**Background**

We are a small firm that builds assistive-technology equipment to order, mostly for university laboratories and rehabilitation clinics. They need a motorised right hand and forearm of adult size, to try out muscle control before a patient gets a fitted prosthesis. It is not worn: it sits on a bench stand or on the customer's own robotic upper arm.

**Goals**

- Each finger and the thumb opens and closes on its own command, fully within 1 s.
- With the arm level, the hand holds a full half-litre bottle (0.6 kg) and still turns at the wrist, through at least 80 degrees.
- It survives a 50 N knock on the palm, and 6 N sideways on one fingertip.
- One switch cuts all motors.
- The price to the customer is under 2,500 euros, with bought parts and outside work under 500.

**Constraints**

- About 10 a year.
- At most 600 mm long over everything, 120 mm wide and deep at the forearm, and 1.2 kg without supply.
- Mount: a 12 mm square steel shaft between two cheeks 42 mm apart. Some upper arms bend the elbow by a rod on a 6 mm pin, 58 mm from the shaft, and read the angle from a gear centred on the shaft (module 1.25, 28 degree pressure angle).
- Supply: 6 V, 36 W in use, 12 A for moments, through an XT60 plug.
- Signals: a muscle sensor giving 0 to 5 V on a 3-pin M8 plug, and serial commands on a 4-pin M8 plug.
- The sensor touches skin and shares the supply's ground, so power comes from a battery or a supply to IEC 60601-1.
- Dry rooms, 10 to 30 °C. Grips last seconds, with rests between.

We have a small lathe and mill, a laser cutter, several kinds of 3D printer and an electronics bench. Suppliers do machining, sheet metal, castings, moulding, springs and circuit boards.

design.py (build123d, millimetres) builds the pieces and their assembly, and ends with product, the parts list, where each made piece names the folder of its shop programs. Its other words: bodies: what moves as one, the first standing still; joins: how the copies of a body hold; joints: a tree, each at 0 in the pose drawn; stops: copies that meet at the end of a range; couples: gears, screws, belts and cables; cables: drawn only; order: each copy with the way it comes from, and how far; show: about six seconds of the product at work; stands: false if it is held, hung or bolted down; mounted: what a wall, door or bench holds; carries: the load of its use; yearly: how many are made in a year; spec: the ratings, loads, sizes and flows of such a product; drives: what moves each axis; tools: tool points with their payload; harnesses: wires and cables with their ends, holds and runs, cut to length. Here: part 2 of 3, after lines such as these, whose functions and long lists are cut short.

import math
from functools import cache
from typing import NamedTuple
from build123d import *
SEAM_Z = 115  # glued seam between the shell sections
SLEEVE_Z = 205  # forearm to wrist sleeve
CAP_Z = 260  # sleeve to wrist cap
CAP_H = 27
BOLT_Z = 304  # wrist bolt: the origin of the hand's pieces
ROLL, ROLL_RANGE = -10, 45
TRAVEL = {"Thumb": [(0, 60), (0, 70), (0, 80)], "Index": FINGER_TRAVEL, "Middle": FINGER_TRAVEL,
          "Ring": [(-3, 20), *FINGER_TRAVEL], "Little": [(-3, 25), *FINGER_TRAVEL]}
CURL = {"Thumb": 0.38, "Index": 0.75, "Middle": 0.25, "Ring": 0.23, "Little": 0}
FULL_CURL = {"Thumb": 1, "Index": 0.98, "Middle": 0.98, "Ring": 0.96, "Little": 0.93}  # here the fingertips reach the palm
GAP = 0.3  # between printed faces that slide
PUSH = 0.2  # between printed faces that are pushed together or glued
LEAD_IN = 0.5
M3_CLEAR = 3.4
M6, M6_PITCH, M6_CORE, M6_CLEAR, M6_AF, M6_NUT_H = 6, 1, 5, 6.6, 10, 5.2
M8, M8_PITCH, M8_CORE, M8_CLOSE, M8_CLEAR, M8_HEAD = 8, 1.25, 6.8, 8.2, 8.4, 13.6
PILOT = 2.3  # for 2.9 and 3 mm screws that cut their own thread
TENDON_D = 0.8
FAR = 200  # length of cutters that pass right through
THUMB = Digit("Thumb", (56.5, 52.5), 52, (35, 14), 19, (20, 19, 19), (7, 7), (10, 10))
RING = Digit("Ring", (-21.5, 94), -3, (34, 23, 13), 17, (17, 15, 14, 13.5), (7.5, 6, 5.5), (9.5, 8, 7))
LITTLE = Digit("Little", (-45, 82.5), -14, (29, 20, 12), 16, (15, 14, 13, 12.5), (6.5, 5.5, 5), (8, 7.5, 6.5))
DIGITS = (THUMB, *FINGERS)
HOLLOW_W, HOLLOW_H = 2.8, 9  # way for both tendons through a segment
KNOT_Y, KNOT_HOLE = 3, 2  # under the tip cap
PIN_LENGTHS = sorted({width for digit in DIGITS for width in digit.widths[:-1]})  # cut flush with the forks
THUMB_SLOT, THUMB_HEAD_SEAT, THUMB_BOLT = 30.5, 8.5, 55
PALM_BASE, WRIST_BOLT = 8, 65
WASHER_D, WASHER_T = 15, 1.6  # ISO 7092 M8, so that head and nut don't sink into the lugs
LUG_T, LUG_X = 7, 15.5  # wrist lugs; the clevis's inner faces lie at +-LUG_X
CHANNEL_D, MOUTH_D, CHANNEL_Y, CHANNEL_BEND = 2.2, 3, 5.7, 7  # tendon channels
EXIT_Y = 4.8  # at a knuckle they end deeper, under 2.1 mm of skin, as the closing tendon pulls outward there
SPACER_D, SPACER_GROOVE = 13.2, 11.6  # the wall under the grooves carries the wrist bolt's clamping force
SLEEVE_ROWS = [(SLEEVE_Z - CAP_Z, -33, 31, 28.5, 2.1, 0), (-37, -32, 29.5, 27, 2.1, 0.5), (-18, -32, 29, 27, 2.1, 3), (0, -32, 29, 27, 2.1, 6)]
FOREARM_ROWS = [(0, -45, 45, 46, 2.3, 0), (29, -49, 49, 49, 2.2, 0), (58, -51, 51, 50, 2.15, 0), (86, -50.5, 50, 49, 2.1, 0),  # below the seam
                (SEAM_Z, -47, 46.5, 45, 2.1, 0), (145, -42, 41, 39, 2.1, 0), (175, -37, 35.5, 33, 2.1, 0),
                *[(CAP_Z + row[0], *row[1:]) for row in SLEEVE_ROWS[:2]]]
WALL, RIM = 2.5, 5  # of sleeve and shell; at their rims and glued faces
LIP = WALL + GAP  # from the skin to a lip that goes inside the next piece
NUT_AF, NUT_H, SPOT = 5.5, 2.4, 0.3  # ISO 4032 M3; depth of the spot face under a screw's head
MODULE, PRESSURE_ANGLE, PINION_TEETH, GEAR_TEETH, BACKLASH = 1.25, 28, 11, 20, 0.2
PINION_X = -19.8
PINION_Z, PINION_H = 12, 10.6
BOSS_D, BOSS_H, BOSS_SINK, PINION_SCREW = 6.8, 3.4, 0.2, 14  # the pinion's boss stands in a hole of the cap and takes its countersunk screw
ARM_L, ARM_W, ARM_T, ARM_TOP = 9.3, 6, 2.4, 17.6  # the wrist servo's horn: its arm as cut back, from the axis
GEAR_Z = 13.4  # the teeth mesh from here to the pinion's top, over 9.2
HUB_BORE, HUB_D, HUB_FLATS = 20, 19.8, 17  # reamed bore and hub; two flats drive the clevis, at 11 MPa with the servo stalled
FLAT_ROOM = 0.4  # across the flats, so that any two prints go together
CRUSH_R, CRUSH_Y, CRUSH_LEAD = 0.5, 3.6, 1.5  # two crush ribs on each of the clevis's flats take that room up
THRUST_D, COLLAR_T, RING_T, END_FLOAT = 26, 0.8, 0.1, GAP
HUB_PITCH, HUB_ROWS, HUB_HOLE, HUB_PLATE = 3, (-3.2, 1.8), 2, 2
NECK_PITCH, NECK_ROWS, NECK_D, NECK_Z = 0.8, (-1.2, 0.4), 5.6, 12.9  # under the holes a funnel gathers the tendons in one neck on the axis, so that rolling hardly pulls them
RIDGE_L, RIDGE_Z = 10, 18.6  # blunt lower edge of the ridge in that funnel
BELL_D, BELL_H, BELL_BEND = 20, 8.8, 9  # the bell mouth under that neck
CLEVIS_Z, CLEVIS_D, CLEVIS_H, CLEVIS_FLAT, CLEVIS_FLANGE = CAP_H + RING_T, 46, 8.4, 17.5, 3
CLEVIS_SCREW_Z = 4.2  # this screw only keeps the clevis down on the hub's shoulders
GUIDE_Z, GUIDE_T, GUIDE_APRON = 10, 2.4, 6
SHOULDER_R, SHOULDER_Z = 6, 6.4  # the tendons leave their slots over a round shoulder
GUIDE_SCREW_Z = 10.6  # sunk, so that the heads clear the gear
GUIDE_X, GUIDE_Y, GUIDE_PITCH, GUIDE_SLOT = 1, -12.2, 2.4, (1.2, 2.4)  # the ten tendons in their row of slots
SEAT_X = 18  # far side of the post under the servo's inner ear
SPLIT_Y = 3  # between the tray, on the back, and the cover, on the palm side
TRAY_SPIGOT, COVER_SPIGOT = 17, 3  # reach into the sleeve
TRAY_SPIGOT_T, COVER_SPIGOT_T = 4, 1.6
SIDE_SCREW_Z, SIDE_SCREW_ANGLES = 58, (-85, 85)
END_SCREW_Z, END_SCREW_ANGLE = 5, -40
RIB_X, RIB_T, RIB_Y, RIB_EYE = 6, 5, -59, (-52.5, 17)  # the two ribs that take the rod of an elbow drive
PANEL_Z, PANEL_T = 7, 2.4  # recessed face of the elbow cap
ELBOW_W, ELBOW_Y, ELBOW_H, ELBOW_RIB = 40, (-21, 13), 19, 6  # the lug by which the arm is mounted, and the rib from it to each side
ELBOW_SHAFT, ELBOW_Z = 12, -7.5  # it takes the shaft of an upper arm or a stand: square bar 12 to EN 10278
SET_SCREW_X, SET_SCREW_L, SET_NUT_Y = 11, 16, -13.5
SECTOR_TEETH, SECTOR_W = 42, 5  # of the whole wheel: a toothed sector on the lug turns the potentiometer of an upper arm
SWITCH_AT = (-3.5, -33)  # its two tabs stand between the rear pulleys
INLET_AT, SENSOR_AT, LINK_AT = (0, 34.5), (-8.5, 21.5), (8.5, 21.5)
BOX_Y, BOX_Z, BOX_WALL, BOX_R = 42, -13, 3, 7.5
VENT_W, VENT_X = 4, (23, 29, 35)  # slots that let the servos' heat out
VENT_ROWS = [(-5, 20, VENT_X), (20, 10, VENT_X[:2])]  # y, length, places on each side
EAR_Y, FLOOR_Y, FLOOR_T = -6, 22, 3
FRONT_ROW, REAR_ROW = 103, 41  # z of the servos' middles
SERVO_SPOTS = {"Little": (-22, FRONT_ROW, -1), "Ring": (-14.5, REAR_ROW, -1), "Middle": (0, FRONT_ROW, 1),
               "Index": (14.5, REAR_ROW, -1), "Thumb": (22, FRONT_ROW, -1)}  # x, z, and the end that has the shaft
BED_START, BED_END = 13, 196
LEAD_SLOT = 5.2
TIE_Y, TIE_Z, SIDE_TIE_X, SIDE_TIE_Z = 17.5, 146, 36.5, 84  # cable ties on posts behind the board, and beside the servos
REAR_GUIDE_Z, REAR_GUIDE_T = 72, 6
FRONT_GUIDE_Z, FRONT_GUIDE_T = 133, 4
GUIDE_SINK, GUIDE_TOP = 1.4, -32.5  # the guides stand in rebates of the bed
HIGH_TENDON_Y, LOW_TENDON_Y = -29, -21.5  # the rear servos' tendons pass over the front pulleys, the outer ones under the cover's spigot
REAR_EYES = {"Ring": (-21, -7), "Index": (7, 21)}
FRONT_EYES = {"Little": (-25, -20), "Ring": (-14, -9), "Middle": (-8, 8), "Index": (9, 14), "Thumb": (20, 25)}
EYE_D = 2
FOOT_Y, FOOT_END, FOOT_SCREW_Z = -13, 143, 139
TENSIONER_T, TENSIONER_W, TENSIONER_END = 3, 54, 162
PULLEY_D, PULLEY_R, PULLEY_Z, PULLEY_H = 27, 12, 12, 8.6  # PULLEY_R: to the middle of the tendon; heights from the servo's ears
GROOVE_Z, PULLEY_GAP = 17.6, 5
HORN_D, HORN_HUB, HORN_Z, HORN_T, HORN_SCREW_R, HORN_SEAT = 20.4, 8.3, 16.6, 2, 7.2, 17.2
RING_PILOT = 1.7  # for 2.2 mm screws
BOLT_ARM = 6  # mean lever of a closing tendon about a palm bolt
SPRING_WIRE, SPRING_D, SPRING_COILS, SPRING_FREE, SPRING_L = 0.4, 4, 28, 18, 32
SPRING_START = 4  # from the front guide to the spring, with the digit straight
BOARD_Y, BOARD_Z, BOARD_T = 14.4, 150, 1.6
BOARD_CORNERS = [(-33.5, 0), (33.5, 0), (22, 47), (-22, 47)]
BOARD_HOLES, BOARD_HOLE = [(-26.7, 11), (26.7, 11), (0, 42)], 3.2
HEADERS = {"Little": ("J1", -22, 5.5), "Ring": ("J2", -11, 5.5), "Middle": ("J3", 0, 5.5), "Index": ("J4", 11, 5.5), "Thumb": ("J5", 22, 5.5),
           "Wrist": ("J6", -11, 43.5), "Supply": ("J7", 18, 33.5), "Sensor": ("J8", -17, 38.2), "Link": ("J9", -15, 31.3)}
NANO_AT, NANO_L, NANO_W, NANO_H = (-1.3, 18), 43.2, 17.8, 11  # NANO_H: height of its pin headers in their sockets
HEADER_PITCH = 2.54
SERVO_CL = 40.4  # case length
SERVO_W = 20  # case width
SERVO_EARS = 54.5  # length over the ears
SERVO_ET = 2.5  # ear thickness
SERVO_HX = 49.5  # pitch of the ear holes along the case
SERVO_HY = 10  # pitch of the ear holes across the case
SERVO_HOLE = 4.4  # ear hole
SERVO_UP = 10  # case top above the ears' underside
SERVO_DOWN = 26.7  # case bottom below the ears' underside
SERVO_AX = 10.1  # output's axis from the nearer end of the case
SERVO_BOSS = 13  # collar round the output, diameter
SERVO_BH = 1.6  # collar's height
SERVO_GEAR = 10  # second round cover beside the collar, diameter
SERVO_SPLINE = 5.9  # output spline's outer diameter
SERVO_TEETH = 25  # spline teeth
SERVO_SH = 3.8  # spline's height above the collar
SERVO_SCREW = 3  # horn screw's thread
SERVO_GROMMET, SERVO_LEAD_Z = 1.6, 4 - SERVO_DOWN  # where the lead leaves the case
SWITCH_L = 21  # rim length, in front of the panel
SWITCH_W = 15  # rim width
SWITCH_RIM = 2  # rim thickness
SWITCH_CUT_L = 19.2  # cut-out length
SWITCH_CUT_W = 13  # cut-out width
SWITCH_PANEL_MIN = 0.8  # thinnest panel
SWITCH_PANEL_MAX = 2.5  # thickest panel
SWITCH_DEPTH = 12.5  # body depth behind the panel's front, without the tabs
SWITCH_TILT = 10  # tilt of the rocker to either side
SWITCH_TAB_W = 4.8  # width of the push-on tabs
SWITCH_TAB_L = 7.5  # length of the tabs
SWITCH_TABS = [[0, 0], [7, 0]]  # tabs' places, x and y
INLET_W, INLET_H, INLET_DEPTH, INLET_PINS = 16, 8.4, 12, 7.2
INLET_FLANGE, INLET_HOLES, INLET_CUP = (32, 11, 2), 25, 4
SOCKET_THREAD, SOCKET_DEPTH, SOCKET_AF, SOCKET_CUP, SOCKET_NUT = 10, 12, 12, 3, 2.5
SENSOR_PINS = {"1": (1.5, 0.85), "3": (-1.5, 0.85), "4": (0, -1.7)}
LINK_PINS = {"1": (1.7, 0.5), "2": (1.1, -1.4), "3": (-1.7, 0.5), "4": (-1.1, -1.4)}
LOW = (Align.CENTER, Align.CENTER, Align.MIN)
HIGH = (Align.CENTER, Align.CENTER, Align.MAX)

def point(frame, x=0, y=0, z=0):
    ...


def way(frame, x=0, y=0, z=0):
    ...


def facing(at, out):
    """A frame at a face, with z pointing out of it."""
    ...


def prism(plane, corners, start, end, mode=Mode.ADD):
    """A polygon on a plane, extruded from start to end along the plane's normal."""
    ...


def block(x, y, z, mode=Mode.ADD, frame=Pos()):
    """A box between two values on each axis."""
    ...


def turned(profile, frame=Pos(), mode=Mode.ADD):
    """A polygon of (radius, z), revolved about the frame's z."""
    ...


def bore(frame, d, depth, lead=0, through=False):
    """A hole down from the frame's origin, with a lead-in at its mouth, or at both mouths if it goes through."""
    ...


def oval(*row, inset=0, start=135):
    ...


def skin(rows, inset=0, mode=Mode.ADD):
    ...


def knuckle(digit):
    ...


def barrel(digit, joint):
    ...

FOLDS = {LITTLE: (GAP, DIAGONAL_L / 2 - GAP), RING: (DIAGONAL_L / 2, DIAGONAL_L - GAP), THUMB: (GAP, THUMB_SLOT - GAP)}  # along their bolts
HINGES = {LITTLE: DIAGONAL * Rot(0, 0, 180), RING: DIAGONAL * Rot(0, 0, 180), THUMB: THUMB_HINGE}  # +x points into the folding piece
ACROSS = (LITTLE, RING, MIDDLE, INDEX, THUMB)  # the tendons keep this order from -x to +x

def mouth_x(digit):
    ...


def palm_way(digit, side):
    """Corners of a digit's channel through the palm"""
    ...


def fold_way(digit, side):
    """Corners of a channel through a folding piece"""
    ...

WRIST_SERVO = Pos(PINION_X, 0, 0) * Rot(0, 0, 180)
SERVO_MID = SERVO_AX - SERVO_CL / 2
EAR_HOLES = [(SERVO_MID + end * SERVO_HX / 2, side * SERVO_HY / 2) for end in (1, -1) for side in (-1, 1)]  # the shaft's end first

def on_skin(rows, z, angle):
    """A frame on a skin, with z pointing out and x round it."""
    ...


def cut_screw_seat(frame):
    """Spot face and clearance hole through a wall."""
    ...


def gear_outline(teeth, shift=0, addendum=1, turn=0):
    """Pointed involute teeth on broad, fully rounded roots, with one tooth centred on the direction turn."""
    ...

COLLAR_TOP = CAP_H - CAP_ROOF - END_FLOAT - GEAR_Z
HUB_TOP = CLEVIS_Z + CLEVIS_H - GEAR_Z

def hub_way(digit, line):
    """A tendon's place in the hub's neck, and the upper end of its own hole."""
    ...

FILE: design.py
def make_hub_gear():
    """A closed collar ties the teeth together and keeps them off the cap's roof. With the servo stalled their root fillets bear 37 MPa."""
    with BuildPart() as gear:
        extrude(gear_outline(GEAR_TEETH, turn=180 / GEAR_TEETH), amount=COLLAR_TOP - GAP, dir=(0, 0, 1))
        with Locations((0, 0, COLLAR_TOP)):
            Cylinder(THRUST_D / 2, COLLAR_T, align=HIGH)
        Cylinder(HUB_D / 2, HUB_TOP, align=LOW)
        for hand in (-1, 1):
            block((hand * HUB_FLATS / 2, hand * HUB_D), (-HUB_D, HUB_D), (CAP_H - GEAR_Z, HUB_TOP), Mode.SUBTRACT)
        chamfer(gear.edges().group_by(Axis.Z)[-1], GAP)
        with BuildSketch(Plane.XZ) as bell:
            Polygon((0, 0), (BELL_D / 2, 0), (NECK_D / 2, BELL_H), (NECK_D / 2, NECK_Z), (0, NECK_Z), align=None)
            fillet(bell.vertices().sort_by_distance((NECK_D / 2, BELL_H, 0))[0], BELL_BEND)
        revolve(axis=Axis.Z, mode=Mode.SUBTRACT)
        with BuildSketch(Plane.XY.offset(NECK_Z)) as neck:
            RectangleRounded(NECK_D + PUSH, NECK_D + PUSH, NECK_D / 2)
        for line, y in enumerate(HUB_ROWS):  # the funnel forks, and the ridge between the rows carries the plate
            with BuildSketch(Plane.XY.offset(HUB_TOP - HUB_PLATE)) as under_holes:
                with Locations((0, y)):
                    RectangleRounded(4 * HUB_PITCH + HUB_HOLE + PUSH, HUB_HOLE + PUSH, HUB_HOLE / 2)
            loft([neck.sketch, under_holes.sketch], mode=Mode.SUBTRACT)
            for digit in DIGITS:
                bore(Pos(hub_way(digit, line)[1]), HUB_HOLE, HUB_PLATE)
        block((-RIDGE_L / 2, RIDGE_L / 2), HUB_ROWS, (RIDGE_Z - 1, RIDGE_Z), Mode.SUBTRACT)
        with BuildSketch() as slot:
            with Locations((0, 5.5)):
                SlotOverall(11, 2.2)  # for fingertip sensor wires
        extrude(slot.sketch, amount=HUB_TOP, mode=Mode.SUBTRACT)
        bore(facing((0, -HUB_D / 2, CLEVIS_Z + CLEVIS_SCREW_Z - GEAR_Z), (0, -1, 0)), PILOT, HUB_D / 2 + HUB_ROWS[0])
    return gear.part


def make_clevis():
    outer, bolt, r = LUG_X + LUG_T, BOLT_Z - CAP_Z - CLEVIS_Z, PALM_BASE - PUSH
    with BuildPart() as clevis:
        Cylinder(CLEVIS_D / 2, CLEVIS_FLANGE, align=LOW)
        half = [(outer, -r), (outer, r), (9, CLEVIS_FLAT), (-9, CLEVIS_FLAT)]
        prism(Plane.XY, [*half, *[(-x, -y) for x, y in half]], 0, CLEVIS_H)
        chamfer(clevis.edges().group_by(Axis.Z)[-1], 0.8)
        Cylinder(THRUST_D / 2, RING_T, align=HIGH)
        with BuildSketch():
            Circle((HUB_D + PUSH) / 2)
            Rectangle(HUB_FLATS + FLAT_ROOM, 2 * HUB_D, mode=Mode.INTERSECT)
        extrude(amount=CLEVIS_H, both=True, mode=Mode.SUBTRACT)
        faces = clevis.faces().sort_by(Axis.Z)
        chamfer([edge for face in (faces[0], faces[-1]) for edge in face.inner_wires()[0].edges()], GAP)
        rib = [(0, GAP), (CRUSH_R, GAP + CRUSH_LEAD), (CRUSH_R, CLEVIS_H - GAP - CRUSH_LEAD), (0, CLEVIS_H - GAP)]
        for place in GridLocations(HUB_FLATS + 2 * CRUSH_R, 2 * CRUSH_Y, 2, 2).locations:
            turned(rib, place)
        for x in (-outer, LUG_X):  # the lugs' flat tops lie under the palm and keep it upright
            prism(Plane.YZ, [(-r, 0), (r, 0), (r, bolt + r - 2.5), (r - 2.5, bolt + r), (2.5 - r, bolt + r), (-r, bolt + r - 2.5)], x, x + LUG_T)
            bore(facing((x, 0, bolt), (-1, 0, 0)), M8_CLEAR, LUG_T, LEAD_IN, through=True)
        screw = facing((0, -CLEVIS_FLAT, CLEVIS_SCREW_Z), (0, -1, 0))
        bore(screw, 3, CLEVIS_FLAT)
        block((-3.8, 3.8), (-CLEVIS_D, -CLEVIS_FLAT), (0, CLEVIS_H), Mode.SUBTRACT)  # notch in the flange for the driver
    return clevis.part


def guide_slot_x(digit, line):
    return GUIDE_X + (2 * ACROSS.index(digit) + line - 4.5) * GUIDE_PITCH


def make_wrist_guide():
    """Leads the tendons past the pinion and aims them at the hub's bell mouth. It lies on the servo's top and its apron on the servo's side, which take their pull."""
    top, low, (width, depth) = GUIDE_Z + GUIDE_T, GUIDE_Z - GUIDE_APRON, GUIDE_SLOT
    floor, first, last = GUIDE_Y + TENDON_D / 2, guide_slot_x(ACROSS[0], 0), guide_slot_x(ACROSS[-1], 1)
    left, right, front = first - 2.3, last + 2.3, floor - depth - 1.4
    corner = SHOULDER_Z + SHOULDER_R * math.tan(math.radians(45 / 2))
    with BuildPart() as guide:
        prism(Plane.XY, [(left, front), (right, front), (SEAT_X, -11), (SEAT_X, 9), (14, 13), (-4, 13), (-4, -2), (-8, -6.5), (left, -6.5)], GUIDE_Z, top)
        chamfer(guide.edges().group_by(Axis.Z)[-1], 0.4)
        block((SEAT_X - 7, SEAT_X), (-9, 9), (SERVO_ET, GUIDE_Z))
        block((left, right), (front, -SERVO_W / 2), (low, GUIDE_Z))
        with BuildSketch(Plane.YZ.offset(first - width / 2 - GAP)) as trough:
            Polygon((floor - depth, SHOULDER_Z - PUSH), (floor, SHOULDER_Z - PUSH), (floor, corner), (floor + top - corner, top), (floor - depth, top), align=None)
            fillet(trough.vertices().sort_by_distance((floor, corner, 0))[0], SHOULDER_R)
        extrude(amount=last - first + width + 2 * GAP, dir=(1, 0, 0), mode=Mode.SUBTRACT)
        side = [(width / 2 + GAP, low), (width / 2, low + GAP), (width / 2, SHOULDER_Z - 1), (width / 2 + GAP, SHOULDER_Z)]  # flared at both ends
        for x in [guide_slot_x(digit, line) for digit in DIGITS for line in (0, 1)]:
            prism(Plane.XZ, [*[(x + u, z) for u, z in side], *[(x - u, z) for u, z in reversed(side)]], -floor, depth - floor, Mode.SUBTRACT)
        with BuildSketch(Plane.XY.offset(GUIDE_Z)):
            with Locations((3, 8.5)):
                Rectangle(9, 3)  # T-slot for fingertip sensor wires
                Rectangle(3, 6, align=(Align.CENTER, Align.MIN))
        extrude(amount=GUIDE_T, mode=Mode.SUBTRACT)
        block((SEAT_X - 6.3, FAR), (-8.2, 8.2), (GUIDE_SCREW_Z, top), Mode.SUBTRACT)
        for x, y in EAR_HOLES[2:]:
            bore(WRIST_SERVO * Pos(x, y, top), 3.2, top)
    return guide.part


def make_wrist_spacer():
    """Fills the bolt between the lugs; its five grooves keep the tendons apart and off the thread."""
    length, rib, groove = 2 * LUG_X - LUG_T, SPACER_D / 2, SPACER_GROOVE / 2
    grooves = [(r, mouth_x(digit) + LUG_X + s) for digit in ACROSS for r, s in ((rib, -1.6), (groove, -0.6), (groove, 0.6), (rib, 1.6))]
    with BuildPart() as spacer:
        turned([(0, 0), (rib, 0), *grooves, (rib, length), (0, length)])
        bore(Pos(0, 0, length), M8_CLEAR, length, GAP, through=True)
    return spacer.part


# ================================================================ Forearm shell

SIDE_SCREWS = [on_skin(FOREARM_ROWS, SIDE_SCREW_Z, angle) for angle in SIDE_SCREW_ANGLES]
END_SCREW = on_skin(FOREARM_ROWS, END_SCREW_Z, END_SCREW_ANGLE)
PANEL_TOP = PANEL_Z + PANEL_T
WIDE = (-FAR, FAR)


@cache
def forearm(inset=0, side=-1):
    """The skin, in one unbroken face on the side given."""
    with BuildPart() as body:
        loft([oval(*row, inset=inset, start=0 if side > 0 else 180) for row in FOREARM_ROWS])
    return body.part


def shell_section(side, start, end, lip=None, spigot=0, spigot_t=0):
    """A quarter of the shell: side 1 is the tray and -1 the cover. lip: y, z outline of what reaches into the other half."""
    edge = SPLIT_Y - (PUSH if side < 0 else 0)
    ramp = [(0, -1), (60, -1), (60, SLEEVE_Z - 39), (20, SLEEVE_Z + 1), (0, SLEEVE_Z + 1)]
    quarter = WIDE, (edge - side * (16 if lip else 2), side * FAR), (start - 2, end + spigot + 2)
    with BuildPart() as room:  # the wall stays thick along the tray's rim and the cover's spine, at the glued seam and under the spigot
        add(forearm(WALL, side))
        block(*quarter, Mode.INTERSECT)
        block(WIDE, WIDE, (SEAM_Z - 4, SEAM_Z + 4), Mode.SUBTRACT)
        if side > 0:
            block(WIDE, (-FAR, edge + 5), (PANEL_TOP + PUSH, 2 * FAR), Mode.SUBTRACT)
        else:
            block((-1.5, 1.5), WIDE, (20, 2 * FAR), Mode.SUBTRACT)
        if spigot:
            turned(ramp, mode=Mode.INTERSECT)
    with BuildPart() as core:
        add(forearm(RIM, side))
        block(*quarter, Mode.INTERSECT)
        if spigot:
            turned(ramp, mode=Mode.INTERSECT)
    with BuildPart() as rebate:  # where the other half and the sleeve lie over lip and spigot
        if spigot:
            block(WIDE, WIDE, (SLEEVE_Z, SLEEVE_Z + spigot + 1))
            skin([(CAP_Z + z, *row) for z, *row in SLEEVE_ROWS], WALL + PUSH / 2 if side > 0 else LIP, Mode.SUBTRACT)
        else:
            block(WIDE, (-side * FAR, edge), (1, SLEEVE_Z))
            add(forearm(LIP, side), mode=Mode.SUBTRACT)
    top = [(edge, end), (edge + side * 2, end), (edge + side * 2, end + spigot)] if spigot else [(edge, end)]
    with BuildPart() as section:
        add(forearm(0, side))
        prism(Plane.YZ, [(edge, start), *[(edge + y, z) for y, z in lip or ()], *top, (side * FAR, end + spigot), (side * FAR, start)], -FAR, FAR, Mode.INTERSECT)
        if spigot:
            add(forearm(LIP + spigot_t, side), mode=Mode.SUBTRACT)
        add(core.part, mode=Mode.SUBTRACT)
        add(room.part, mode=Mode.SUBTRACT)
        if lip or spigot:
            add(rebate.part, mode=Mode.SUBTRACT)
    return section.part


def make_front_tray():
    """Its spigot is glued into the sleeve; a 50 N knock on the palm shears that lap at 2.3 MPa."""
    return shell_section(1, SEAM_Z, SLEEVE_Z, spigot=TRAY_SPIGOT, spigot_t=TRAY_SPIGOT_T)


def make_front_cover():
    return shell_section(-1, SEAM_Z, SLEEVE_Z, spigot=COVER_SPIGOT, spigot_t=COVER_SPIGOT_T)


def make_rear_tray():
    with BuildPart() as tray:  # a pointed tab on each side takes a screw of the cover
        add(shell_section(1, 0, SEAM_Z, [(0, 14), (-2.5, 17), (-2.5, SIDE_SCREW_Z - 26), (-14.5, SIDE_SCREW_Z - 4), (-14.5, SIDE_SCREW_Z + 4), (0, SIDE_SCREW_Z + 24)]))
        for seat in SIDE_SCREWS:
            turned([(0, -4), (6.4, -4), (2.8, -8.5), (2.8, -10), (0, -10)], seat)
            bore(seat, PILOT, 11)
    return tray.part


def make_rear_cover():
    with BuildPart() as ribs:
        for x in (-RIB_X - RIB_T, RIB_X):
            prism(Plane.YZ, [(-40, 0), (-47, 0), (RIB_Y, 12), (RIB_Y, 22), (-48, 66), (-40, 66)], x, x + RIB_T)
        bore(facing((20, *RIB_EYE), (1, 0, 0)), 7, 40)
        add(forearm(1), mode=Mode.SUBTRACT)
    with BuildPart() as cover:
        add(shell_section(-1, 0, SEAM_Z))
        add(ribs.part)
        for seat in (*SIDE_SCREWS, END_SCREW):
            cut_screw_seat(seat)
    return cover.part


def panel(at, z):
    """A frame on an outer face of the elbow cap."""
    return Pos(*at, z) * Rot(180, 0, 0)


SWITCH, INLET, SENSOR, LINK = panel(SWITCH_AT, 0), panel(INLET_AT, BOX_Z), panel(SENSOR_AT, BOX_Z), panel(LINK_AT, BOX_Z)
SET_NUTS = [Plane((x, SET_NUT_Y, ELBOW_Z), x_dir=(x, 0, 0), z_dir=(0, 1, 0)).location for x in (-SET_SCREW_X, SET_SCREW_X)]  # x points out of their slots
SET_SCREWS = [facing((x, (PUSH - ELBOW_SHAFT) / 2 - SET_SCREW_L, ELBOW_Z), (0, -1, 0)) for x in (-SET_SCREW_X, SET_SCREW_X)]  # their tips on the shaft


def make_elbow_cap():
    """A shallow cup in the shell's end. A beam across it carries the lug, the switch and the box for the plugs; the vents lie on both sides."""
    half, bar, (front, back) = ELBOW_W / 2, ELBOW_SHAFT + PUSH, ELBOW_Y
    with BuildPart() as recess:
        extrude(oval(-1, *FOREARM_ROWS[0][1:], inset=RIM), amount=PANEL_Z + 1, dir=(0, 0, 1))
        block((-half, half), WIDE, WIDE, Mode.SUBTRACT)  # beam and ribs lead the lug's moment to the rim
        block(WIDE, (back - ELBOW_RIB, back), WIDE, Mode.SUBTRACT)
        block((-4, 4), (-10, 10), (-11.5, 0), Mode.SUBTRACT, END_SCREW)  # boss for the cover's screw
    with BuildPart() as lug:
        extrude(Plane.YZ.offset(-half) * Pos(0, ELBOW_Z) * gear_outline(SECTOR_TEETH), amount=SECTOR_W, dir=(1, 0, 0))
        block(WIDE, (-FAR, 0), (-ELBOW_H, 0), Mode.INTERSECT)
        with BuildSketch(Plane.YZ) as outline:
            Polygon((front, PANEL_Z), (front, -ELBOW_H), (back, -ELBOW_H), (back, PANEL_Z), align=None)
            fillet(outline.vertices().group_by(Axis.Y)[0], 5)
        extrude(amount=half, both=True)
        with Locations((0, 0, ELBOW_Z)):
            Box(ELBOW_W, bar, bar, mode=Mode.SUBTRACT)
        sides = lug.faces().sort_by(Axis.X)
        chamfer([edge for face in (sides[0], sides[-1]) for edge in face.inner_wires()[0].edges()], LEAD_IN)
        with BuildSketch(Plane.XY.offset(BOX_Z)) as box:
            Polygon((-half, back), (half, back), (half, BOX_Y), (-half, BOX_Y), align=None)
            fillet(box.vertices().group_by(Axis.Y)[-1], BOX_R)
        extrude(amount=PANEL_Z - BOX_Z, dir=(0, 0, 1))
    with BuildPart() as cap:
        add(forearm(WALL + 0.1))
        block(WIDE, WIDE, (-1, PANEL_TOP), Mode.INTERSECT)
        with BuildSketch(Plane.XY.offset(PANEL_Z)):
            for y, length, places in VENT_ROWS:
                with Locations(*[(hand * x, y) for hand in (-1, 1) for x in places]):
                    SlotOverall(length, VENT_W, rotation=90)
        extrude(amount=PANEL_T, mode=Mode.SUBTRACT)
        add(recess.part, mode=Mode.SUBTRACT)
        add(lug.part)
        bore(END_SCREW, PILOT, 12)
        for seat, screw in zip(SET_NUTS, SET_SCREWS):
            bore(screw, M6_CLEAR, SET_SCREW_L)
            with BuildSketch(Plane(seat)):  # the nut slides in from the lug's side
                RegularPolygon((M6_AF + PUSH) / 2, 6, major_radius=False)
                Rectangle(half - SET_SCREW_X, M6_AF + PUSH, align=(Align.MIN, Align.CENTER))
            extrude(amount=M6_NUT_H + PUSH, mode=Mode.SUBTRACT)
        for length, top in ((SWITCH_CUT_L, 0), (SWITCH_CUT_L + 3, -PANEL_T)):  # the switch's cut-out, and room for its snaps
            block((-length / 2, length / 2), (-SWITCH_CUT_W / 2, SWITCH_CUT_W / 2), (-SWITCH_DEPTH, top), Mode.SUBTRACT, SWITCH)
        with BuildSketch(Plane.XY.offset(BOX_Z + PANEL_T)):
            with Locations((0, back)):
                RectangleRounded(ELBOW_W - 2 * BOX_WALL, BOX_Y - BOX_WALL - back, BOX_R - BOX_WALL, align=(Align.CENTER, Align.MIN))
        extrude(amount=PANEL_Z - BOX_Z, mode=Mode.SUBTRACT)
        extrude(inlet_outline(Plane(INLET), GAP), amount=-PANEL_T, mode=Mode.SUBTRACT)
        for x in (-INLET_HOLES / 2, INLET_HOLES / 2):
            bore(INLET * Pos(x, 0), M3_CLEAR, PANEL_T)
        for socket in (SENSOR, LINK):
            bore(socket, SOCKET_THREAD + PUSH, PANEL_T, GAP)
    return cap.part


# ================================================================ Servo bed and tendon drive

BOARD = Plane((0, BOARD_Y, BOARD_Z), x_dir=(1, 0, 0), z_dir=(0, -1, 0)).location
UNDER_BED = FLOOR_Y + FLOOR_T


def servo_frame(digit):
    x, z, end = SERVO_SPOTS[digit.name]
    return Plane((x, EAR_Y, z - end * SERVO_MID), x_dir=(0, 0, end), z_dir=(0, -1, 0)).location


def make_servo_bed():
    """A floor that is glued into the tray, three walls for the servos' ears, and posts for the board."""
    gap, seat = SERVO_CL / 2 + 0.25, EAR_Y + GUIDE_SINK
    floor = [(24.5, BED_START), (24.5, 29), (60, 29), (60, 38), (26, 38), (26, 62), (60, 62), (60, SEAM_Z - 5), (30, SEAM_Z - 5), (30, SEAM_Z + 5), (60, SEAM_Z + 5), (60, BED_END)]
    with BuildPart() as bed:
        prism(Plane.XZ, [*floor, *[(-x, z) for x, z in reversed(floor)]], -UNDER_BED, -FLOOR_Y)
        add(Pos(0, 2 * (FLOOR_Y + 0.8), 0) * forearm(WALL + 0.1), mode=Mode.INTERSECT)  # breaks the floor's edge along the shell
        for half, z in ((24.5, (BED_START, REAR_ROW - gap)), (32, (REAR_ROW + gap, FRONT_ROW - gap)), (31, (FRONT_ROW + gap, FRONT_GUIDE_Z + FRONT_GUIDE_T / 2)),
                        (5.5, (FRONT_GUIDE_Z, FOOT_END))):
            block((-half, half), (EAR_Y, FLOOR_Y), z)
        for x, y in BOARD_HOLES:
            with Locations(BOARD * Pos(x, y)):
                Cylinder(3.2, UNDER_BED - BOARD_Y, align=HIGH)
            bore(BOARD * Pos(x, y), PILOT, UNDER_BED - BOARD_Y, GAP)
        add(forearm(WALL + 0.1), mode=Mode.INTERSECT)
        block(WIDE, (-FAR, seat), (REAR_GUIDE_Z - (REAR_GUIDE_T + PUSH) / 2, REAR_GUIDE_Z + (REAR_GUIDE_T + PUSH) / 2), Mode.SUBTRACT)
        block(WIDE, (-FAR, seat), (FRONT_GUIDE_Z - FRONT_GUIDE_T / 2, FAR), Mode.SUBTRACT)
        for z in (REAR_GUIDE_Z, FOOT_SCREW_Z):
            bore(facing((0, seat, z), (0, -1, 0)), PILOT, 10, GAP)
        for digit in DIGITS:
            servo, (x, z, end) = servo_frame(digit), SERVO_SPOTS[digit.name]
            for hole in EAR_HOLES:
                bore(servo * Pos(*hole), PILOT, 9, GAP)
            block((x - LEAD_SLOT / 2, x + LEAD_SLOT / 2), (-FAR, FLOOR_Y), (z, z + end * (gap + 2.5)), Mode.SUBTRACT)  # the lead's grommet slides down here
            half, low, length = (LEAD_SLOT / 2 + 1.5, FAR, 12) if end < 0 else (LEAD_SLOT / 2, FLOOR_Y, 21)
            prism(Plane.XY, [(x - half, low), (x - half, 12), (x, 12 - half), (x + half, 12), (x + half, low)],
                  *sorted((z + end * (gap - 3), z + end * (gap + length))), Mode.SUBTRACT)  # gabled way for the lead and its plug
        for hand in (-1, 1):
            block((hand * 6.5, hand * 26), (0, FAR), (FRONT_GUIDE_Z + 3, BOARD_Z), Mode.SUBTRACT)  # the leads come up here
            for x in (SIDE_TIE_X - 3, SIDE_TIE_X + 2):
                block((hand * x - 0.9, hand * x + 0.9), (0, FAR), (SIDE_TIE_Z - 2, SIDE_TIE_Z + 2), Mode.SUBTRACT)  # slots for cable ties
        for name in ("Little", "Ring", "Index", "Thumb"):  # a post for each lead's tie, reached from the palm side; under the bed the leads lie free and can be drawn through
            x = HEADERS[name][1]
            prism(Plane.YZ, [(UNDER_BED, TIE_Z), (TIE_Y - 3, TIE_Z), (TIE_Y - 3, TIE_Z + 2.5), (FLOOR_Y, TIE_Z + 2.5), (FLOOR_Y, BOARD_Z), (UNDER_BED, BOARD_Z)], x - 2, x + 2)
    return bed.part


def cut_eyelets(eyes, z, thickness):
    for name, pair in eyes.items():
        for x in pair:
            bore(Pos(x, eye_y(name), z + thickness / 2), EYE_D, thickness, 0.7, through=True)


def eye_y(name):
    return HIGH_TENDON_Y if name in REAR_EYES else EAR_Y - GROOVE_Z if name == "Middle" else LOW_TENDON_Y


def make_rear_guide():
    """A bar between the two rows of servos; the origin is on the arm's axis, in its middle plane."""
    half = [(32, EAR_Y + GUIDE_SINK), (32, GUIDE_TOP + 5), (27, GUIDE_TOP)]
    with BuildPart() as guide:
        prism(Plane.XY, [*half, *[(-x, y) for x, y in reversed(half)]], -REAR_GUIDE_T / 2, REAR_GUIDE_T / 2)
        chamfer(guide.edges().filter_by(Plane.XY), 0.4)
        cut_eyelets(REAR_EYES, 0, REAR_GUIDE_T)
        bore(facing((0, GUIDE_TOP, 0), (0, -1, 0)), 3.2, FAR)
    return guide.part


def make_front_guide():
    """An arch with ten eyes, on a foot with two gussets."""
    seat, face, end = EAR_Y + GUIDE_SINK, FRONT_GUIDE_T / 2, FOOT_END - FRONT_GUIDE_Z
    half = [(31, seat), (31, -24.5), (27, -28), (18, GUIDE_TOP)]
    inside = TENSIONER_W / 2 + PUSH
    with BuildPart() as guide:
        prism(Plane.XY, [*half, *[(-x, y) for x, y in reversed(half)]], -face, face)
        chamfer(guide.edges().group_by(Axis.Z)[0], 0.4)
        block((-inside - 2.5, inside + 2.5), (FOOT_Y, FOOT_Y + 3), (0, end))
        block((-5.5, 5.5), (FOOT_Y, seat), (0, end))
        for x in (-inside - 2.5, inside):
            prism(Plane.YZ, [(FOOT_Y, face), (-21, face), (FOOT_Y - TENSIONER_T, end), (FOOT_Y, end)], x, x + 2.5)
        cut_eyelets(FRONT_EYES, 0, FRONT_GUIDE_T)
        bore(facing((0, FOOT_Y, FOOT_SCREW_Z - FRONT_GUIDE_Z), (0, -1, 0)), 3.2, 20)
    return guide.part


def make_tensioner():
    """The plate over which the tendons' springs travel; it keeps the servos' leads out of their coils. The origin is under its screw."""
    rear, front = FRONT_GUIDE_Z + FRONT_GUIDE_T / 2 + PUSH - FOOT_SCREW_Z, TENSIONER_END - FOOT_SCREW_Z
    half = [(TENSIONER_W / 2, rear), (TENSIONER_W / 2, 5), (24, front)]
    with BuildPart() as plate:
        prism(Plane.XY, [*half, *[(-x, y) for x, y in reversed(half)]], 0, TENSIONER_T)
        chamfer(plate.edges().filter_by(Plane.XY), 0.4)
        with BuildSketch():
            with Locations(*[(hand * x, front - 8) for hand in (-1, 1) for x in (5, 12.5, 20)]):
                Rectangle(5, 8)
                Rectangle(2, 5, align=(Align.CENTER, Align.MIN), mode=Mode.SUBTRACT)
            Circle(1.6)
        extrude(amount=TENSIONER_T, mode=Mode.SUBTRACT)
    return plate.part


def make_tendon_spring():
    """A tension spring, hooked into two loops of an opening tendon. The length between the loops runs through the coil and comes taut when the digit is straight."""
    with BuildPart() as spring:
        Cylinder(SPRING_D / 2, SPRING_L, align=LOW)
        Hole(SPRING_D / 2 - SPRING_WIRE)
    return spring.part

def make_pulley():
    """A grooved ring round the horn; both tendons come in by its gap and are tied under the two screws."""
    rim, root, groove, floor = PULLEY_D / 2, PULLEY_R - TENDON_D / 2, GROOVE_Z - PULLEY_Z, HORN_Z - PULLEY_Z
    flare = TENDON_D / 2 + rim - root
    with BuildPart() as pulley:
        turned([(0, 0), (rim - 0.4, 0), (rim, 0.4), (rim, groove - flare), (root, groove - TENDON_D / 2), (root, groove + TENDON_D / 2),
                (rim, groove + flare), (rim, PULLEY_H), (0, PULLEY_H)])
        bore(Pos(0, 0, PULLEY_H), HORN_D + PUSH, PULLEY_H - floor, GAP)
        bore(Pos(0, 0, floor), HORN_HUB + GAP, floor, GAP)
        block((-rim, 0), (-PULLEY_GAP / 2, PULLEY_GAP / 2), (floor, PULLEY_H), Mode.SUBTRACT)
        for y in (-HORN_SCREW_R, HORN_SCREW_R):
            bore(Pos(0, y, floor), RING_PILOT, floor)
    return pulley.part


def make_controller_board():
    with BuildPart() as board:
        prism(Plane.XY, BOARD_CORNERS, 0, BOARD_T)
        for x, y in BOARD_HOLES:
            bore(Pos(x, y, BOARD_T), BOARD_HOLE, BOARD_T)
    return board.part


# ================================================================ Bought parts

SPLINE_TOP = SERVO_UP + SERVO_BH + SERVO_SH


def make_servo_case():
    with BuildPart() as case:
        with Locations((SERVO_MID, 0, (SERVO_UP - SERVO_DOWN) / 2)):
            Box(SERVO_CL, SERVO_W, SERVO_UP + SERVO_DOWN)
        fillet(case.edges().filter_by(Axis.Z), SERVO_W * 0.05)
        for z in (SERVO_UP - 0.28 * (SERVO_UP + SERVO_DOWN) * 0.5, 0.25 * SERVO_UP - 0.75 * SERVO_DOWN):  # seams between lid, middle and floor
            with BuildSketch(Plane.XY.offset(z)):
                with Locations((SERVO_MID, 0)):
                    Rectangle(SERVO_CL + 1, SERVO_W + 1)
                    Rectangle(SERVO_CL - 0.5, SERVO_W - 0.5, mode=Mode.SUBTRACT)
            extrude(amount=0.25, mode=Mode.SUBTRACT)
        with BuildSketch():
            with Locations((SERVO_MID, 0)):
                RectangleRounded(SERVO_EARS, SERVO_W, SERVO_W * 0.08)
                with Locations(*[(x, y) for x in (-SERVO_HX / 2, SERVO_HX / 2) for y in (-SERVO_HY / 2, SERVO_HY / 2)]):
                    Circle(SERVO_HOLE / 2, mode=Mode.SUBTRACT)
        extrude(amount=SERVO_ET)
        with Locations((0, 0, SERVO_UP + SERVO_BH / 2)):
            Cylinder(SERVO_BOSS / 2, SERVO_BH)
        with Locations((-SERVO_BOSS / 2 - SERVO_GEAR * 0.15, 0, SERVO_UP + SERVO_BH / 2)):
            Cylinder(SERVO_GEAR / 2, SERVO_BH)
        with Locations((0, 0, SERVO_UP + SERVO_BH)):
            Hole(SERVO_SPLINE / 2 + 0.2, 2)
        with Locations((SERVO_AX, 0, SERVO_LEAD_Z)):
            Box(2 * SERVO_GROMMET, 4.6, 3)
    return case.part


def make_servo_output():
    low, top = SERVO_UP + SERVO_BH - 2, SPLINE_TOP
    with BuildPart() as output:
        with Locations((0, 0, (low + top) / 2)):
            Cylinder(SERVO_SPLINE / 2, top - low)
        with Locations((0, 0, top - SERVO_SH / 2 + 0.2)):
            with PolarLocations(SERVO_SPLINE / 2, SERVO_TEETH):
                Box(0.1 * SERVO_SPLINE, 1.3 * SERVO_SPLINE / SERVO_TEETH, SERVO_SH - 0.4, mode=Mode.SUBTRACT)  # between the teeth
        with Locations((0, 0, top)):
            Hole(SERVO_SCREW / 2, SERVO_SH + 1)
    return output.part


def cut_spline_socket():
    """Takes the servo's 25-tooth spline, and its M3 screw."""
    bore(Pos(0, 0, SPLINE_TOP), SERVO_SPLINE + 0.06, SERVO_SH)
    bore(Pos(0, 0, HORN_Z + HORN_T), 3.2, 10)


def make_round_horn():
    with BuildPart() as horn:
        turned([(0, PULLEY_Z), (HORN_HUB / 2, PULLEY_Z), (HORN_HUB / 2, HORN_Z), (HORN_D / 2, HORN_Z), (HORN_D / 2, HORN_Z + HORN_T), (0, HORN_Z + HORN_T)])
        cut_spline_socket()
        bore(Pos(0, 0, HORN_Z + HORN_T), 6, HORN_Z + HORN_T - HORN_SEAT)
        with Locations((0, -HORN_SCREW_R), (0, HORN_SCREW_R)):
            Hole(1.15)
        with PolarLocations(HORN_SCREW_R, 4, 45):
            Hole(0.7)
    return horn.part


def make_wrist_horn():
    """One of the servo's own horns, with its arm cut back to the pinion's rim."""
    with BuildPart() as horn:
        block((-ARM_L, 0), (-ARM_W / 2, ARM_W / 2), (ARM_TOP - ARM_T, ARM_TOP))
        Cylinder(ARM_L - PUSH, ARM_TOP, align=LOW, mode=Mode.INTERSECT)
        with Locations((0, 0, PINION_Z)):
            Cylinder(HORN_HUB / 2, ARM_TOP - PINION_Z, align=LOW)
        cut_spline_socket()
    return horn.part


def make_controller_module():
    top = NANO_H + BOARD_T
    with BuildPart() as module:
        with GridLocations(0, 6 * HEADER_PITCH, 1, 2):  # pin headers in their sockets
            Box(15 * HEADER_PITCH, HEADER_PITCH, NANO_H, align=LOW)
        block((-NANO_L / 2, NANO_L / 2), (-NANO_W / 2, NANO_W / 2), (NANO_H, top))
        block((NANO_L / 2 - 7.7, NANO_L / 2 + 1.5), (-3.85, 3.85), (top, top + 3.9))  # USB Mini-B, filled with epoxy
        with Locations((4, 0, top)):
            Box(7, 7, 1.2, rotation=(0, 0, 45), align=LOW)  # processor
        block((-7, -3.5), (-3, 3), (top, top + 2))  # reset button
    return module.part


def make_switch_housing():
    with BuildPart() as housing:
        with Locations((0, 0, SWITCH_RIM / 2)):
            Box(SWITCH_L, SWITCH_W, SWITCH_RIM)
        fillet(housing.edges().filter_by(Axis.Z), 1)
        chamfer(housing.faces().sort_by(Axis.Z)[-1].edges(), 0.5)
        with Locations((0, 0, -SWITCH_DEPTH / 2)):
            Box(SWITCH_CUT_L - 0.3, SWITCH_CUT_W - 0.3, SWITCH_DEPTH)
        with BuildSketch(Plane.XZ):  # snap wedges at both ends; their slopes take every panel thickness
            end = SWITCH_CUT_L / 2 - 0.2
            Polygon((end, -SWITCH_PANEL_MIN), (end + 0.75, -SWITCH_PANEL_MAX - 0.4), (end, -SWITCH_DEPTH * 0.65), align=None)
            mirror(about=Plane.YZ)
        extrude(amount=SWITCH_CUT_W * 0.22, both=True)
        with Locations((0, 0, -2.5 - SWITCH_L / 10)):  # well for the rocker
            Box(SWITCH_CUT_L - 2.3, SWITCH_CUT_W - 1.7, SWITCH_L, align=(Align.CENTER, Align.CENTER, Align.MIN), mode=Mode.SUBTRACT)
        with Locations(Location((0, 0, SWITCH_RIM / 2), (90, 0, 0))):
            Cylinder(0.65, SWITCH_CUT_W - 0.8, mode=Mode.SUBTRACT)  # the rocker's pivots snap in here
        with Locations(*[(x, y, -SWITCH_DEPTH - SWITCH_TAB_L / 2) for x, y in SWITCH_TABS]):
            Box(0.8, SWITCH_TAB_W, SWITCH_TAB_L)
        with Locations(*[Location((x, y, -SWITCH_DEPTH - SWITCH_TAB_L * 0.6), (0, 90, 0)) for x, y in SWITCH_TABS]):
            Cylinder(SWITCH_TAB_W / 7, 2, mode=Mode.SUBTRACT)
    return housing.part


def make_switch_rocker():
    r, slope = SWITCH_CUT_L / 2 - 1.3, math.tan(math.radians(SWITCH_TILT))
    top = SWITCH_RIM / 2 + 0.3  # height of the V's bottom above the pivot
    with BuildPart() as level:
        with BuildSketch(Plane.XZ):
            Circle(r)
            Polygon((0, top), (r, top + r * slope), (r, -2), (-r, -2), (-r, top + r * slope), align=None, mode=Mode.INTERSECT)
        extrude(amount=SWITCH_CUT_W / 2 - 1, both=True)
        with Locations(Location((0, 0, 0), (90, 0, 0))):
            Cylinder(0.6, SWITCH_CUT_W - 0.9)
    with BuildPart() as rocker:
        with Locations(Location((0, 0, SWITCH_RIM / 2), (0, -SWITCH_TILT, 0))):
            add(level.part)
    return rocker.part


def inlet_outline(plane, play=0):
    """XT60: two corners are cut off, so that the plug goes in one way only."""
    with BuildSketch(plane) as outline:
        Rectangle(INLET_W + play, INLET_H + play)
        chamfer(outline.vertices().group_by(Axis.X)[0], 2.4)
    return outline.sketch


def make_supply_inlet():
    with BuildPart() as inlet:
        with BuildSketch():
            SlotOverall(*INLET_FLANGE[:2])
            with GridLocations(INLET_HOLES, 0, 2, 1):
                Circle(1.6, mode=Mode.SUBTRACT)
        extrude(amount=INLET_FLANGE[2])
        extrude(inlet_outline(Plane.XY), amount=-INLET_DEPTH)
        extrude(inlet_outline(Plane.XY.offset(INLET_FLANGE[2]), -1.6), amount=-8, mode=Mode.SUBTRACT)
        with GridLocations(INLET_PINS, 0, 2, 1):
            Cylinder(1.75, INLET_DEPTH + INLET_CUP, align=HIGH)
    return inlet.part


def hexagon(across, start, end, mode=Mode.ADD):
    with BuildSketch(Plane.XY.offset(start)) as outline:
        RegularPolygon(across / 2, 6, major_radius=False)
    extrude(outline.sketch, amount=end - start, mode=mode)


def panel_socket(pins):
    with BuildPart() as socket:
        hexagon(SOCKET_AF, 0, 3)
        Cylinder(SOCKET_THREAD / 2, SOCKET_DEPTH, align=HIGH)
        turned([(2.7, 3), (4, 3), (4, -4), (2.7, -4)], mode=Mode.SUBTRACT)
        for x, y in pins.values():
            bore(Pos(x, y, 3), 1, 6)
            with Locations((x, y, -SOCKET_DEPTH)):
                Cylinder(0.6, SOCKET_CUP, align=HIGH)
    return socket.part


def make_sensor_socket(): return panel_socket(SENSOR_PINS)
def make_link_socket(): return panel_socket(LINK_PINS)


def nut(d, across, height):
    with BuildPart() as part:
        hexagon(across, 0, height)
        r = across / 2
        turned([(d / 2, 0), (r - 0.1, 0), (1.2 * r, 0.14 * r), (1.2 * r, height - 0.14 * r), (r - 0.1, height), (d / 2, height)], mode=Mode.INTERSECT)
    return part.part


def make_wrist_nut():
    with BuildPart() as lock_nut:
        add(nut(M8, 13, 6.8))
        turned([(M8 / 2, 6.8), (6.1, 6.8), (5.2, 9.2), (M8 / 2, 9.2)])  # collar with the nylon ring
    return lock_nut.part


def make_wrist_washer():
    with BuildPart() as washer:
        Cylinder(WASHER_D / 2, WASHER_T, align=LOW)
        Hole(M8_CLEAR / 2)
    return washer.part


def cross_screw(d, length, head, pointed):
    """head: its outline from the shank to the axis, as radius and z."""
    tip = [(0.3, -length), (d / 2, 0.8 * d - length)] if pointed else [(d / 2 - 0.35, -length), (d / 2, 0.35 - length)]
    with BuildPart() as screw:
        turned([(0, -length), *tip, *head])
        top = head[-1][1]
        for plane in (Plane.XZ, Plane.YZ):
            prism(plane, [(-d / 2, top), (d / 2, top), (0.5, top - 0.45 * d), (-0.5, top - 0.45 * d)], -0.35, 0.35, Mode.SUBTRACT)
    return screw.part


def pan_screw(length):
    return cross_screw(3, length, [(1.5, 0), (2.8, 0), (2.8, 1.1), (2.4, 1.9), (1.6, 2.4), (0, 2.4)], False)


def tapping_screw(length):
    return cross_screw(2.9, length, [(1.45, 0), (2.75, 0), (2.75, 1.4), (2.4, 2), (1.8, 2.4), (0, 2.4)], True)


def m8_bolt(length, head, key):
    with BuildPart() as bolt:
        turned([(0, -length), (3.4, -length), (4, 0.6 - length), *head])
        hexagon(key, head[-1][1] - 3.5, head[-1][1], Mode.SUBTRACT)
    return bolt.part


def make_set_screw():
    with BuildPart() as screw:
        Cylinder(M6 / 2, SET_SCREW_L, align=HIGH)
        chamfer(screw.edges().group_by(Axis.Z)[0], 0.6)
        hexagon(3, -3.5, 0, Mode.SUBTRACT)
    return screw.part


def make_wrist_bolt(): return m8_bolt(WRIST_BOLT, [(4, 0), (7, 0), (7, 0.8), (6, 2.3), (4.7, 3.5), (3.2, 4.4), (0, 4.4)], 5)
def make_thumb_bolt(): return m8_bolt(THUMB_BOLT, [(4, 0), (6.5, 0), (6.5, 7.2), (5.8, 8), (0, 8)], 6)
def make_m6_nut(): return nut(M6, M6_AF, M6_NUT_H)
def make_m3_nut(): return nut(3, NUT_AF, NUT_H)
def make_socket_nut(): return nut(SOCKET_THREAD, SOCKET_AF, SOCKET_NUT)
def make_horn_screw(): return pan_screw(6)
def make_cap_screw(): return pan_screw(8)
def make_pinion_screw(): return cross_screw(3, PINION_SCREW, [(1.5, -1.65), (2.75, -0.4), (2.75, 0), (0, 0)], False)
def make_ring_screw(): return cross_screw(2.2, 6.5, [(1.1, 0), (2.1, 0), (2.1, 1.1), (1.8, 1.6), (1.4, 1.8), (0, 1.8)], True)
def make_mounting_screw(): return tapping_screw(9.5)
def make_clevis_screw(): return tapping_screw(13)
def make_guide_screw(): return tapping_screw(19)
def make_rear_guide_screw(): return tapping_screw(35)
def make_cover_screw(): return cross_screw(3, 12, [(1.5, -1.5), (3, 0), (0, 0)], True)


# ================================================================ Where the pieces stand

ARM = Pos(0, 0, ELBOW_H)  # the forearm, above its lug
WRIST = ARM * Pos(0, 0, CAP_Z)
ROLLED = WRIST * Rot(0, 0, ROLL)
HAND = ARM * Pos(0, 0, BOLT_Z) * Rot(0, 0, ROLL)
WRIST_RATIO = GEAR_TEETH / PINION_TEETH
PINION = WRIST * Pos(PINION_X, 0, 0) * Rot(0, 0, -ROLL * WRIST_RATIO)
TENSIONER = ARM * Plane((0, FOOT_Y, FOOT_SCREW_Z), x_dir=(1, 0, 0), z_dir=(0, -1, 0)).location


class Link(NamedTuple):
    body: str
    joint: str
    parent: str
    before: Location  # the hinge, straight; its axis is x
    hinge: Location  # the same, bent as drawn
    place: Location  # of the link's pieces
    travel: tuple  # as drawn, open, closed


def chain(digit):
    """The moving links of a digit, from the palm outward."""
    name, links = digit.name.lower(), []
    travels = [(least + CURL[digit.name] * (most - least), least, most) for least, most in TRAVEL[digit.name]]
    place, parent = HAND, "hand"
    if digit in FOLDS:
        bolt, travel = HINGES[digit] * Rot(0, 90 if digit is THUMB else -90, 0), travels.pop(0)
        hinge = HAND * bolt * Rot(travel[0], 0, 0)
        place = hinge * bolt.inverse()
        links.append(Link(f"{name} base", f"{name} fold", parent, HAND * bolt, hinge, place, travel))
        parent = links[-1].body
    before = place * knuckle(digit)
    parts = [("first", "knuckle"), ("second", "second joint"), ("end", "end joint")]
    for (part, joint), travel, length in zip(parts[::2] if digit is THUMB else parts, travels, digit.lengths):
        place = before * Rot(travel[0], 0, 0)
        links.append(Link(f"{name} {part}", f"{name} {joint}", parent, before, place, place, travel))
        parent, before = links[-1].body, place * Pos(0, 0, length)
    return links


CHAINS = {digit: chain(digit) for digit in DIGITS}
SEGMENTS = {digit: links[-len(digit.lengths):] for digit, links in CHAINS.items()}
AT = {"hand": HAND} | {link.body: link.place for links in CHAINS.values() for link in links}
AT |= {f"{digit.name.lower()} tip": links[-1].place * Pos(0, 0, digit.lengths[-1]) for digit, links in CHAINS.items()}
PINS = {length: [link for digit in DIGITS for link, width in zip(SEGMENTS[digit], digit.widths) if width == length] for length in PIN_LENGTHS}
COVER_BODIES = {"Main": "hand", "Ring": "ring base", "Little": "little base", "Thumb": "thumb base"}


INSIDE = (HOLLOW_H - TENDON_D - PUSH) / 2  # from a segment's axis to the tendons in it


def tendon_edges(digit, joint):
    """Where the closing tendon leaves the link below a pin and enters the one above, each about that pin."""
    reach = digit.noses[joint] + GAP
    if joint:
        return Vector(0, -INSIDE, -reach - 2), Vector(0, -INSIDE, reach)
    return Vector(0, -EXIT_Y - (CHANNEL_D - TENDON_D - PUSH) / 2, -reach), Vector(0, -INSIDE, reach + 2)


def stroke(digit):
    """Degrees of the pulley from the straight digit to the closed one: the closing tendon spans each bent joint like a bowstring."""
    length = sum(BOLT_ARM * math.radians(link.travel[2] - link.travel[1]) for link in CHAINS[digit] if link not in SEGMENTS[digit])
    for joint, link in enumerate(SEGMENTS[digit]):
        below, above = tendon_edges(digit, joint)
        length += (above - below).length - (above.rotate(Axis.X, link.travel[2]) - below).length
    return round(math.degrees(length / PULLEY_R))


STROKE = {digit: stroke(digit) for digit in DIGITS}


def curled(digit, curl):
    """The pulley's angle from the pose at which the digit is so far closed."""
    return round((curl - CURL[digit.name]) * STROKE[digit], 2)


PULLEY_RANGE = {digit: [curled(digit, 0), curled(digit, FULL_CURL[digit.name])] for digit in DIGITS}
SERVOS = [*[ARM * servo_frame(digit) for digit in DIGITS], WRIST * WRIST_SERVO]
PULLEYS = {digit: Plane(servo.position, x_dir=(0, 0, 1), z_dir=(0, -1, 0)).location * Rot(0, 0, -sum(PULLEY_RANGE[digit]) / 2)
           for digit, servo in zip(DIGITS, SERVOS)}  # half way through its travel the gap faces the elbow
WASHERS = [HAND * Plane((x, 0, 0), x_dir=(0, 1, 0), z_dir=(x, 0, 0)).location for x in (-LUG_X - 2 * LUG_T, LUG_X + LUG_T)]
INLET_SCREWS = [ARM * INLET * Pos(x, 0) for x in (-INLET_HOLES / 2, INLET_HOLES / 2)]
RING_SCREWS = [pulley * Pos(0, y, HORN_Z + HORN_T) for pulley in PULLEYS.values() for y in (-HORN_SCREW_R, HORN_SCREW_R)]
EAR_SCREWS = [servo * Pos(x, y, SERVO_ET) for servo in SERVOS for x, y in EAR_HOLES][:-2]  # the wrist guide's screws take the last two holes


# ================================================================ Tendons


def taut(corners):
    """Points and directions of a line that runs straight from corner to corner: (body, point, bend radius)."""
    ways = [(b[1] - a[1]).normalized() for a, b in zip(corners, corners[1:])]
    spans = [(b[1] - a[1]).length for a, b in zip(corners, corners[1:])]
    through = [[corners[0][0], corners[0][1], ways[0]]]
    for k, (body, at, radius) in enumerate(corners[1:-1]):
        cut = min(radius * math.tan(math.radians(ways[k].get_angle(ways[k + 1])) / 2), 0.95 * spans[k], 0.95 * spans[k + 1])
        through += [[body, at - ways[k] * cut, ways[k]], [body, at + ways[k + 1] * cut, ways[k + 1]]] if cut > 0.05 else [[body, at, ways[k + (spans[k + 1] > spans[k])]]]
    return [*through, [corners[-1][0], corners[-1][1], ways[-1]]]


def free_span(digit, line):
    """A tendon's straight run from the front guide to the wrist guide."""
    return (point(ARM, FRONT_EYES[digit.name][line], eye_y(digit.name), FRONT_GUIDE_Z + FRONT_GUIDE_T / 2),
            point(WRIST, guide_slot_x(digit, line), GUIDE_Y, GUIDE_Z - GUIDE_APRON))


def spring_place(digit):
    start, end = free_span(digit, 1)
    return facing(start, end - start) * Pos(0, 0, SPRING_START + PULLEY_R * math.radians(CURL[digit.name] * STROKE[digit]))


def tendon(digit, line):
    """Line 0 closes the digit and line 1 opens it: from its pulley to the knot under the tip cap.
    Up to the knuckle it turns 245 to 395 degrees; at a friction of 0.1, 50 to 65% of its pull arrives."""
    side, wheel, pulley, corners = 2 * line - 1, f"{digit.name.lower()} pulley", PULLEYS[digit], []

    def via(body, frame, x, y, z, radius=1):
        corners.append((body, point(frame, x, y, z), radius))

    guides = [(REAR_EYES, REAR_GUIDE_Z, REAR_GUIDE_T), (FRONT_EYES, FRONT_GUIDE_Z, FRONT_GUIDE_T)]
    eyes = [(row[digit.name][line], eye_y(digit.name), z + end * t / 2) for row, z, t in guides if digit.name in row for end in (-1, 1)]
    target = point(pulley.inverse() * ARM, *eyes[0])
    leaves = math.degrees(math.atan2(target.Y, target.X) - side * math.acos(PULLEY_R / math.hypot(target.X, target.Y)))
    top, enters = HORN_Z + HORN_T + 0.5, -side * 172
    via(wheel, pulley, -3.2, -side * HORN_SCREW_R, top)  # it ends beside the screw round which it is knotted
    via(wheel, pulley, -HORN_D / 2 + 0.8, -side * 1.7, top, 0.3)
    via(wheel, pulley, -HORN_D / 2 - 0.4, -side * 1.7, top, 0.3)
    stays = leaves - side * (min(abs(PULLEY_RANGE[digit][line]), 80) + 3)
    steps = math.ceil(abs(stays - enters) / 25)
    wrap = [pulley * Rot(0, 0, angle) * Pos(PULLEY_R + GAP, 0, GROOVE_Z) for angle in (*[enters + (stays - enters) * k / steps for k in range(steps + 1)], leaves)]
    via(wheel, wrap[0], 0, 0, 0, 0.3)
    via(wheel, wrap[0], 0, side, 0)
    wound = [*taut(corners)[:-1], *[[wheel, point(spot), way(spot, y=side)] for spot in wrap[1:-1]]]
    corners.clear()
    via("forearm", wrap[-1], 0, 0, 0)
    for eye in eyes:
        via("forearm", ARM, *eye)
    slot, (neck, top) = guide_slot_x(digit, line), hub_way(digit, line)
    shoulder, throat = point(WRIST, 0.92 * slot, GUIDE_Y, SHOULDER_Z + 2.5), point(ROLLED, neck.X, neck.Y, GEAR_Z + BELL_H)
    via("forearm", Pos(), *free_span(digit, line)[1])
    via("forearm", WRIST, slot, GUIDE_Y, SHOULDER_Z - 0.5)
    via("forearm", Pos(), *shoulder, SHOULDER_R)
    mouth = shoulder + (throat - shoulder) * (point(WRIST, z=GEAR_Z).Z - shoulder.Z) / (throat.Z - shoulder.Z)
    if (share := (BELL_D / 2 - TENDON_D) / math.hypot(mouth.X, mouth.Y)) < 1:  # the outer tendons lie on the bell from its rim on
        via("forearm", WRIST, share * mouth.X, share * mouth.Y, GEAR_Z, BELL_BEND)
    via("hand", Pos(), *throat, BELL_BEND)
    via("hand", ROLLED, neck.X, neck.Y, GEAR_Z + NECK_Z + 0.5)
    via("hand", ROLLED, top.X, top.Y, GEAR_Z + HUB_TOP - HUB_PLATE / 2)
    for z in (-3.2, GAP):  # in the spacer's groove
        via("hand", HAND, mouth_x(digit), side * (SPACER_GROOVE + TENDON_D) / 2, z, 3)
    spots = [("hand", HAND, spot) for spot in palm_way(digit, side)]
    if digit in FOLDS:
        spots += [(CHAINS[digit][0].body, CHAINS[digit][0].place, spot) for spot in fold_way(digit, side)]
    for body, frame, spot in spots[:-1]:
        via(body, frame, *spot, CHANNEL_BEND)
    for k, link in enumerate(SEGMENTS[digit]):
        (below, above), reach, arm = tendon_edges(digit, k), digit.noses[k] + GAP, barrel(digit, k) + TENDON_D / 2
        bend = math.tan(math.radians(0.6 * link.travel[0]))
        via(link.parent, link.before, 0, -side * below.Y, -reach if line else below.Z, 0.3)
        if line or link.travel[0] < 10:  # the closing tendon lifts off the barrel as the joint bends
            via(link.parent, link.before, 0, side * arm, side * arm * bend, 0.7 * arm)
        via(link.body, link.hinge, 0, -side * above.Y, reach if line else above.Z, 0.3)
    for y, z in ((side * KNOT_Y, digit.lengths[-1] - 4), (side * KNOT_Y, digit.lengths[-1] + 0.6), (0, digit.lengths[-1] + 0.6)):
        via(link.body, link.hinge, 0, y, z)
    return {"d": TENDON_D, "finish": "grey polyethylene braid", "through": wound + taut(corners)}


# ================================================================ Bodies, joints and order of assembly


def named(piece, first, last=None):
    return [f"{piece}-{k}" for k in range(first, (last or first) + 1)]


def put(copies, come_from, travel):
    return {"put": [copies] if isinstance(copies, str) else copies, "from": come_from, "travel": travel}


def drive_in(copies, seats, travel=25):
    """Screws, each along its own axis."""
    return [put(copy, way(seat, z=1), travel) for copy, seat in zip(copies, seats)]


UP, DOWN, PALM_SIDE = [0, 0, 1], [0, 0, -1], [0, -1, 0]
BASES = {THUMB: "Thumb base-1", RING: "Ring palm-1", LITTLE: "Little palm-1"}
PIN_OF = {link.joint: f"Pin {length}-{k}" for length, links in PINS.items() for k, link in enumerate(links, 1)}
COVER_SCREW_OF = {"Main": named("Cover screw", 1, 3), "Ring": named("Cover screw", 4), "Little": named("Cover screw", 5), "Thumb": named("Cover screw", 6)}

bodies = {"forearm": ["Rear tray-1"], "rocker": ["Switch rocker-1"],
          "pinion": ["Servo output-6", "Wrist horn-1", "Pinion-1", "Pinion screw-1"],
          "hand": ["Hub gear-1", "Clevis-1", "Clevis screw-1", "Palm-1", "Wrist spacer-1", "Wrist bolt-1", "Wrist nut-1", *named("Wrist washer", 1, 2),
                   "Palm bolt-1", "Thumb bolt-1", "Palm pad-1"]}
joints = [{"name": "wrist roll", "type": "hinge", "on": "forearm", "moves": "hand", "at": point(WRIST, z=CAP_H), "axis": UP, "range": [-ROLL_RANGE - ROLL, ROLL_RANGE - ROLL]},
          {"name": "wrist pinion", "type": "hinge", "on": "forearm", "moves": "pinion", "at": point(PINION, z=SERVO_UP), "axis": UP},
          {"name": "switch", "type": "hinge", "on": "forearm", "moves": "rocker", "at": point(ARM * SWITCH, z=SWITCH_RIM / 2), "axis": way(SWITCH, y=1),
           "range": [0, 2 * SWITCH_TILT], "holds_by": ["Switch housing-1", "Switch rocker-1"]}]
couples = [{"follows": "wrist pinion", "drive": "wrist roll", "ratio": -WRIST_RATIO, "between": ["Pinion-1", "Hub gear-1"]}]
GEAR_EFFICIENCY = 0.9  # the servos are sold by stall torque only; a third of it is taken as rated
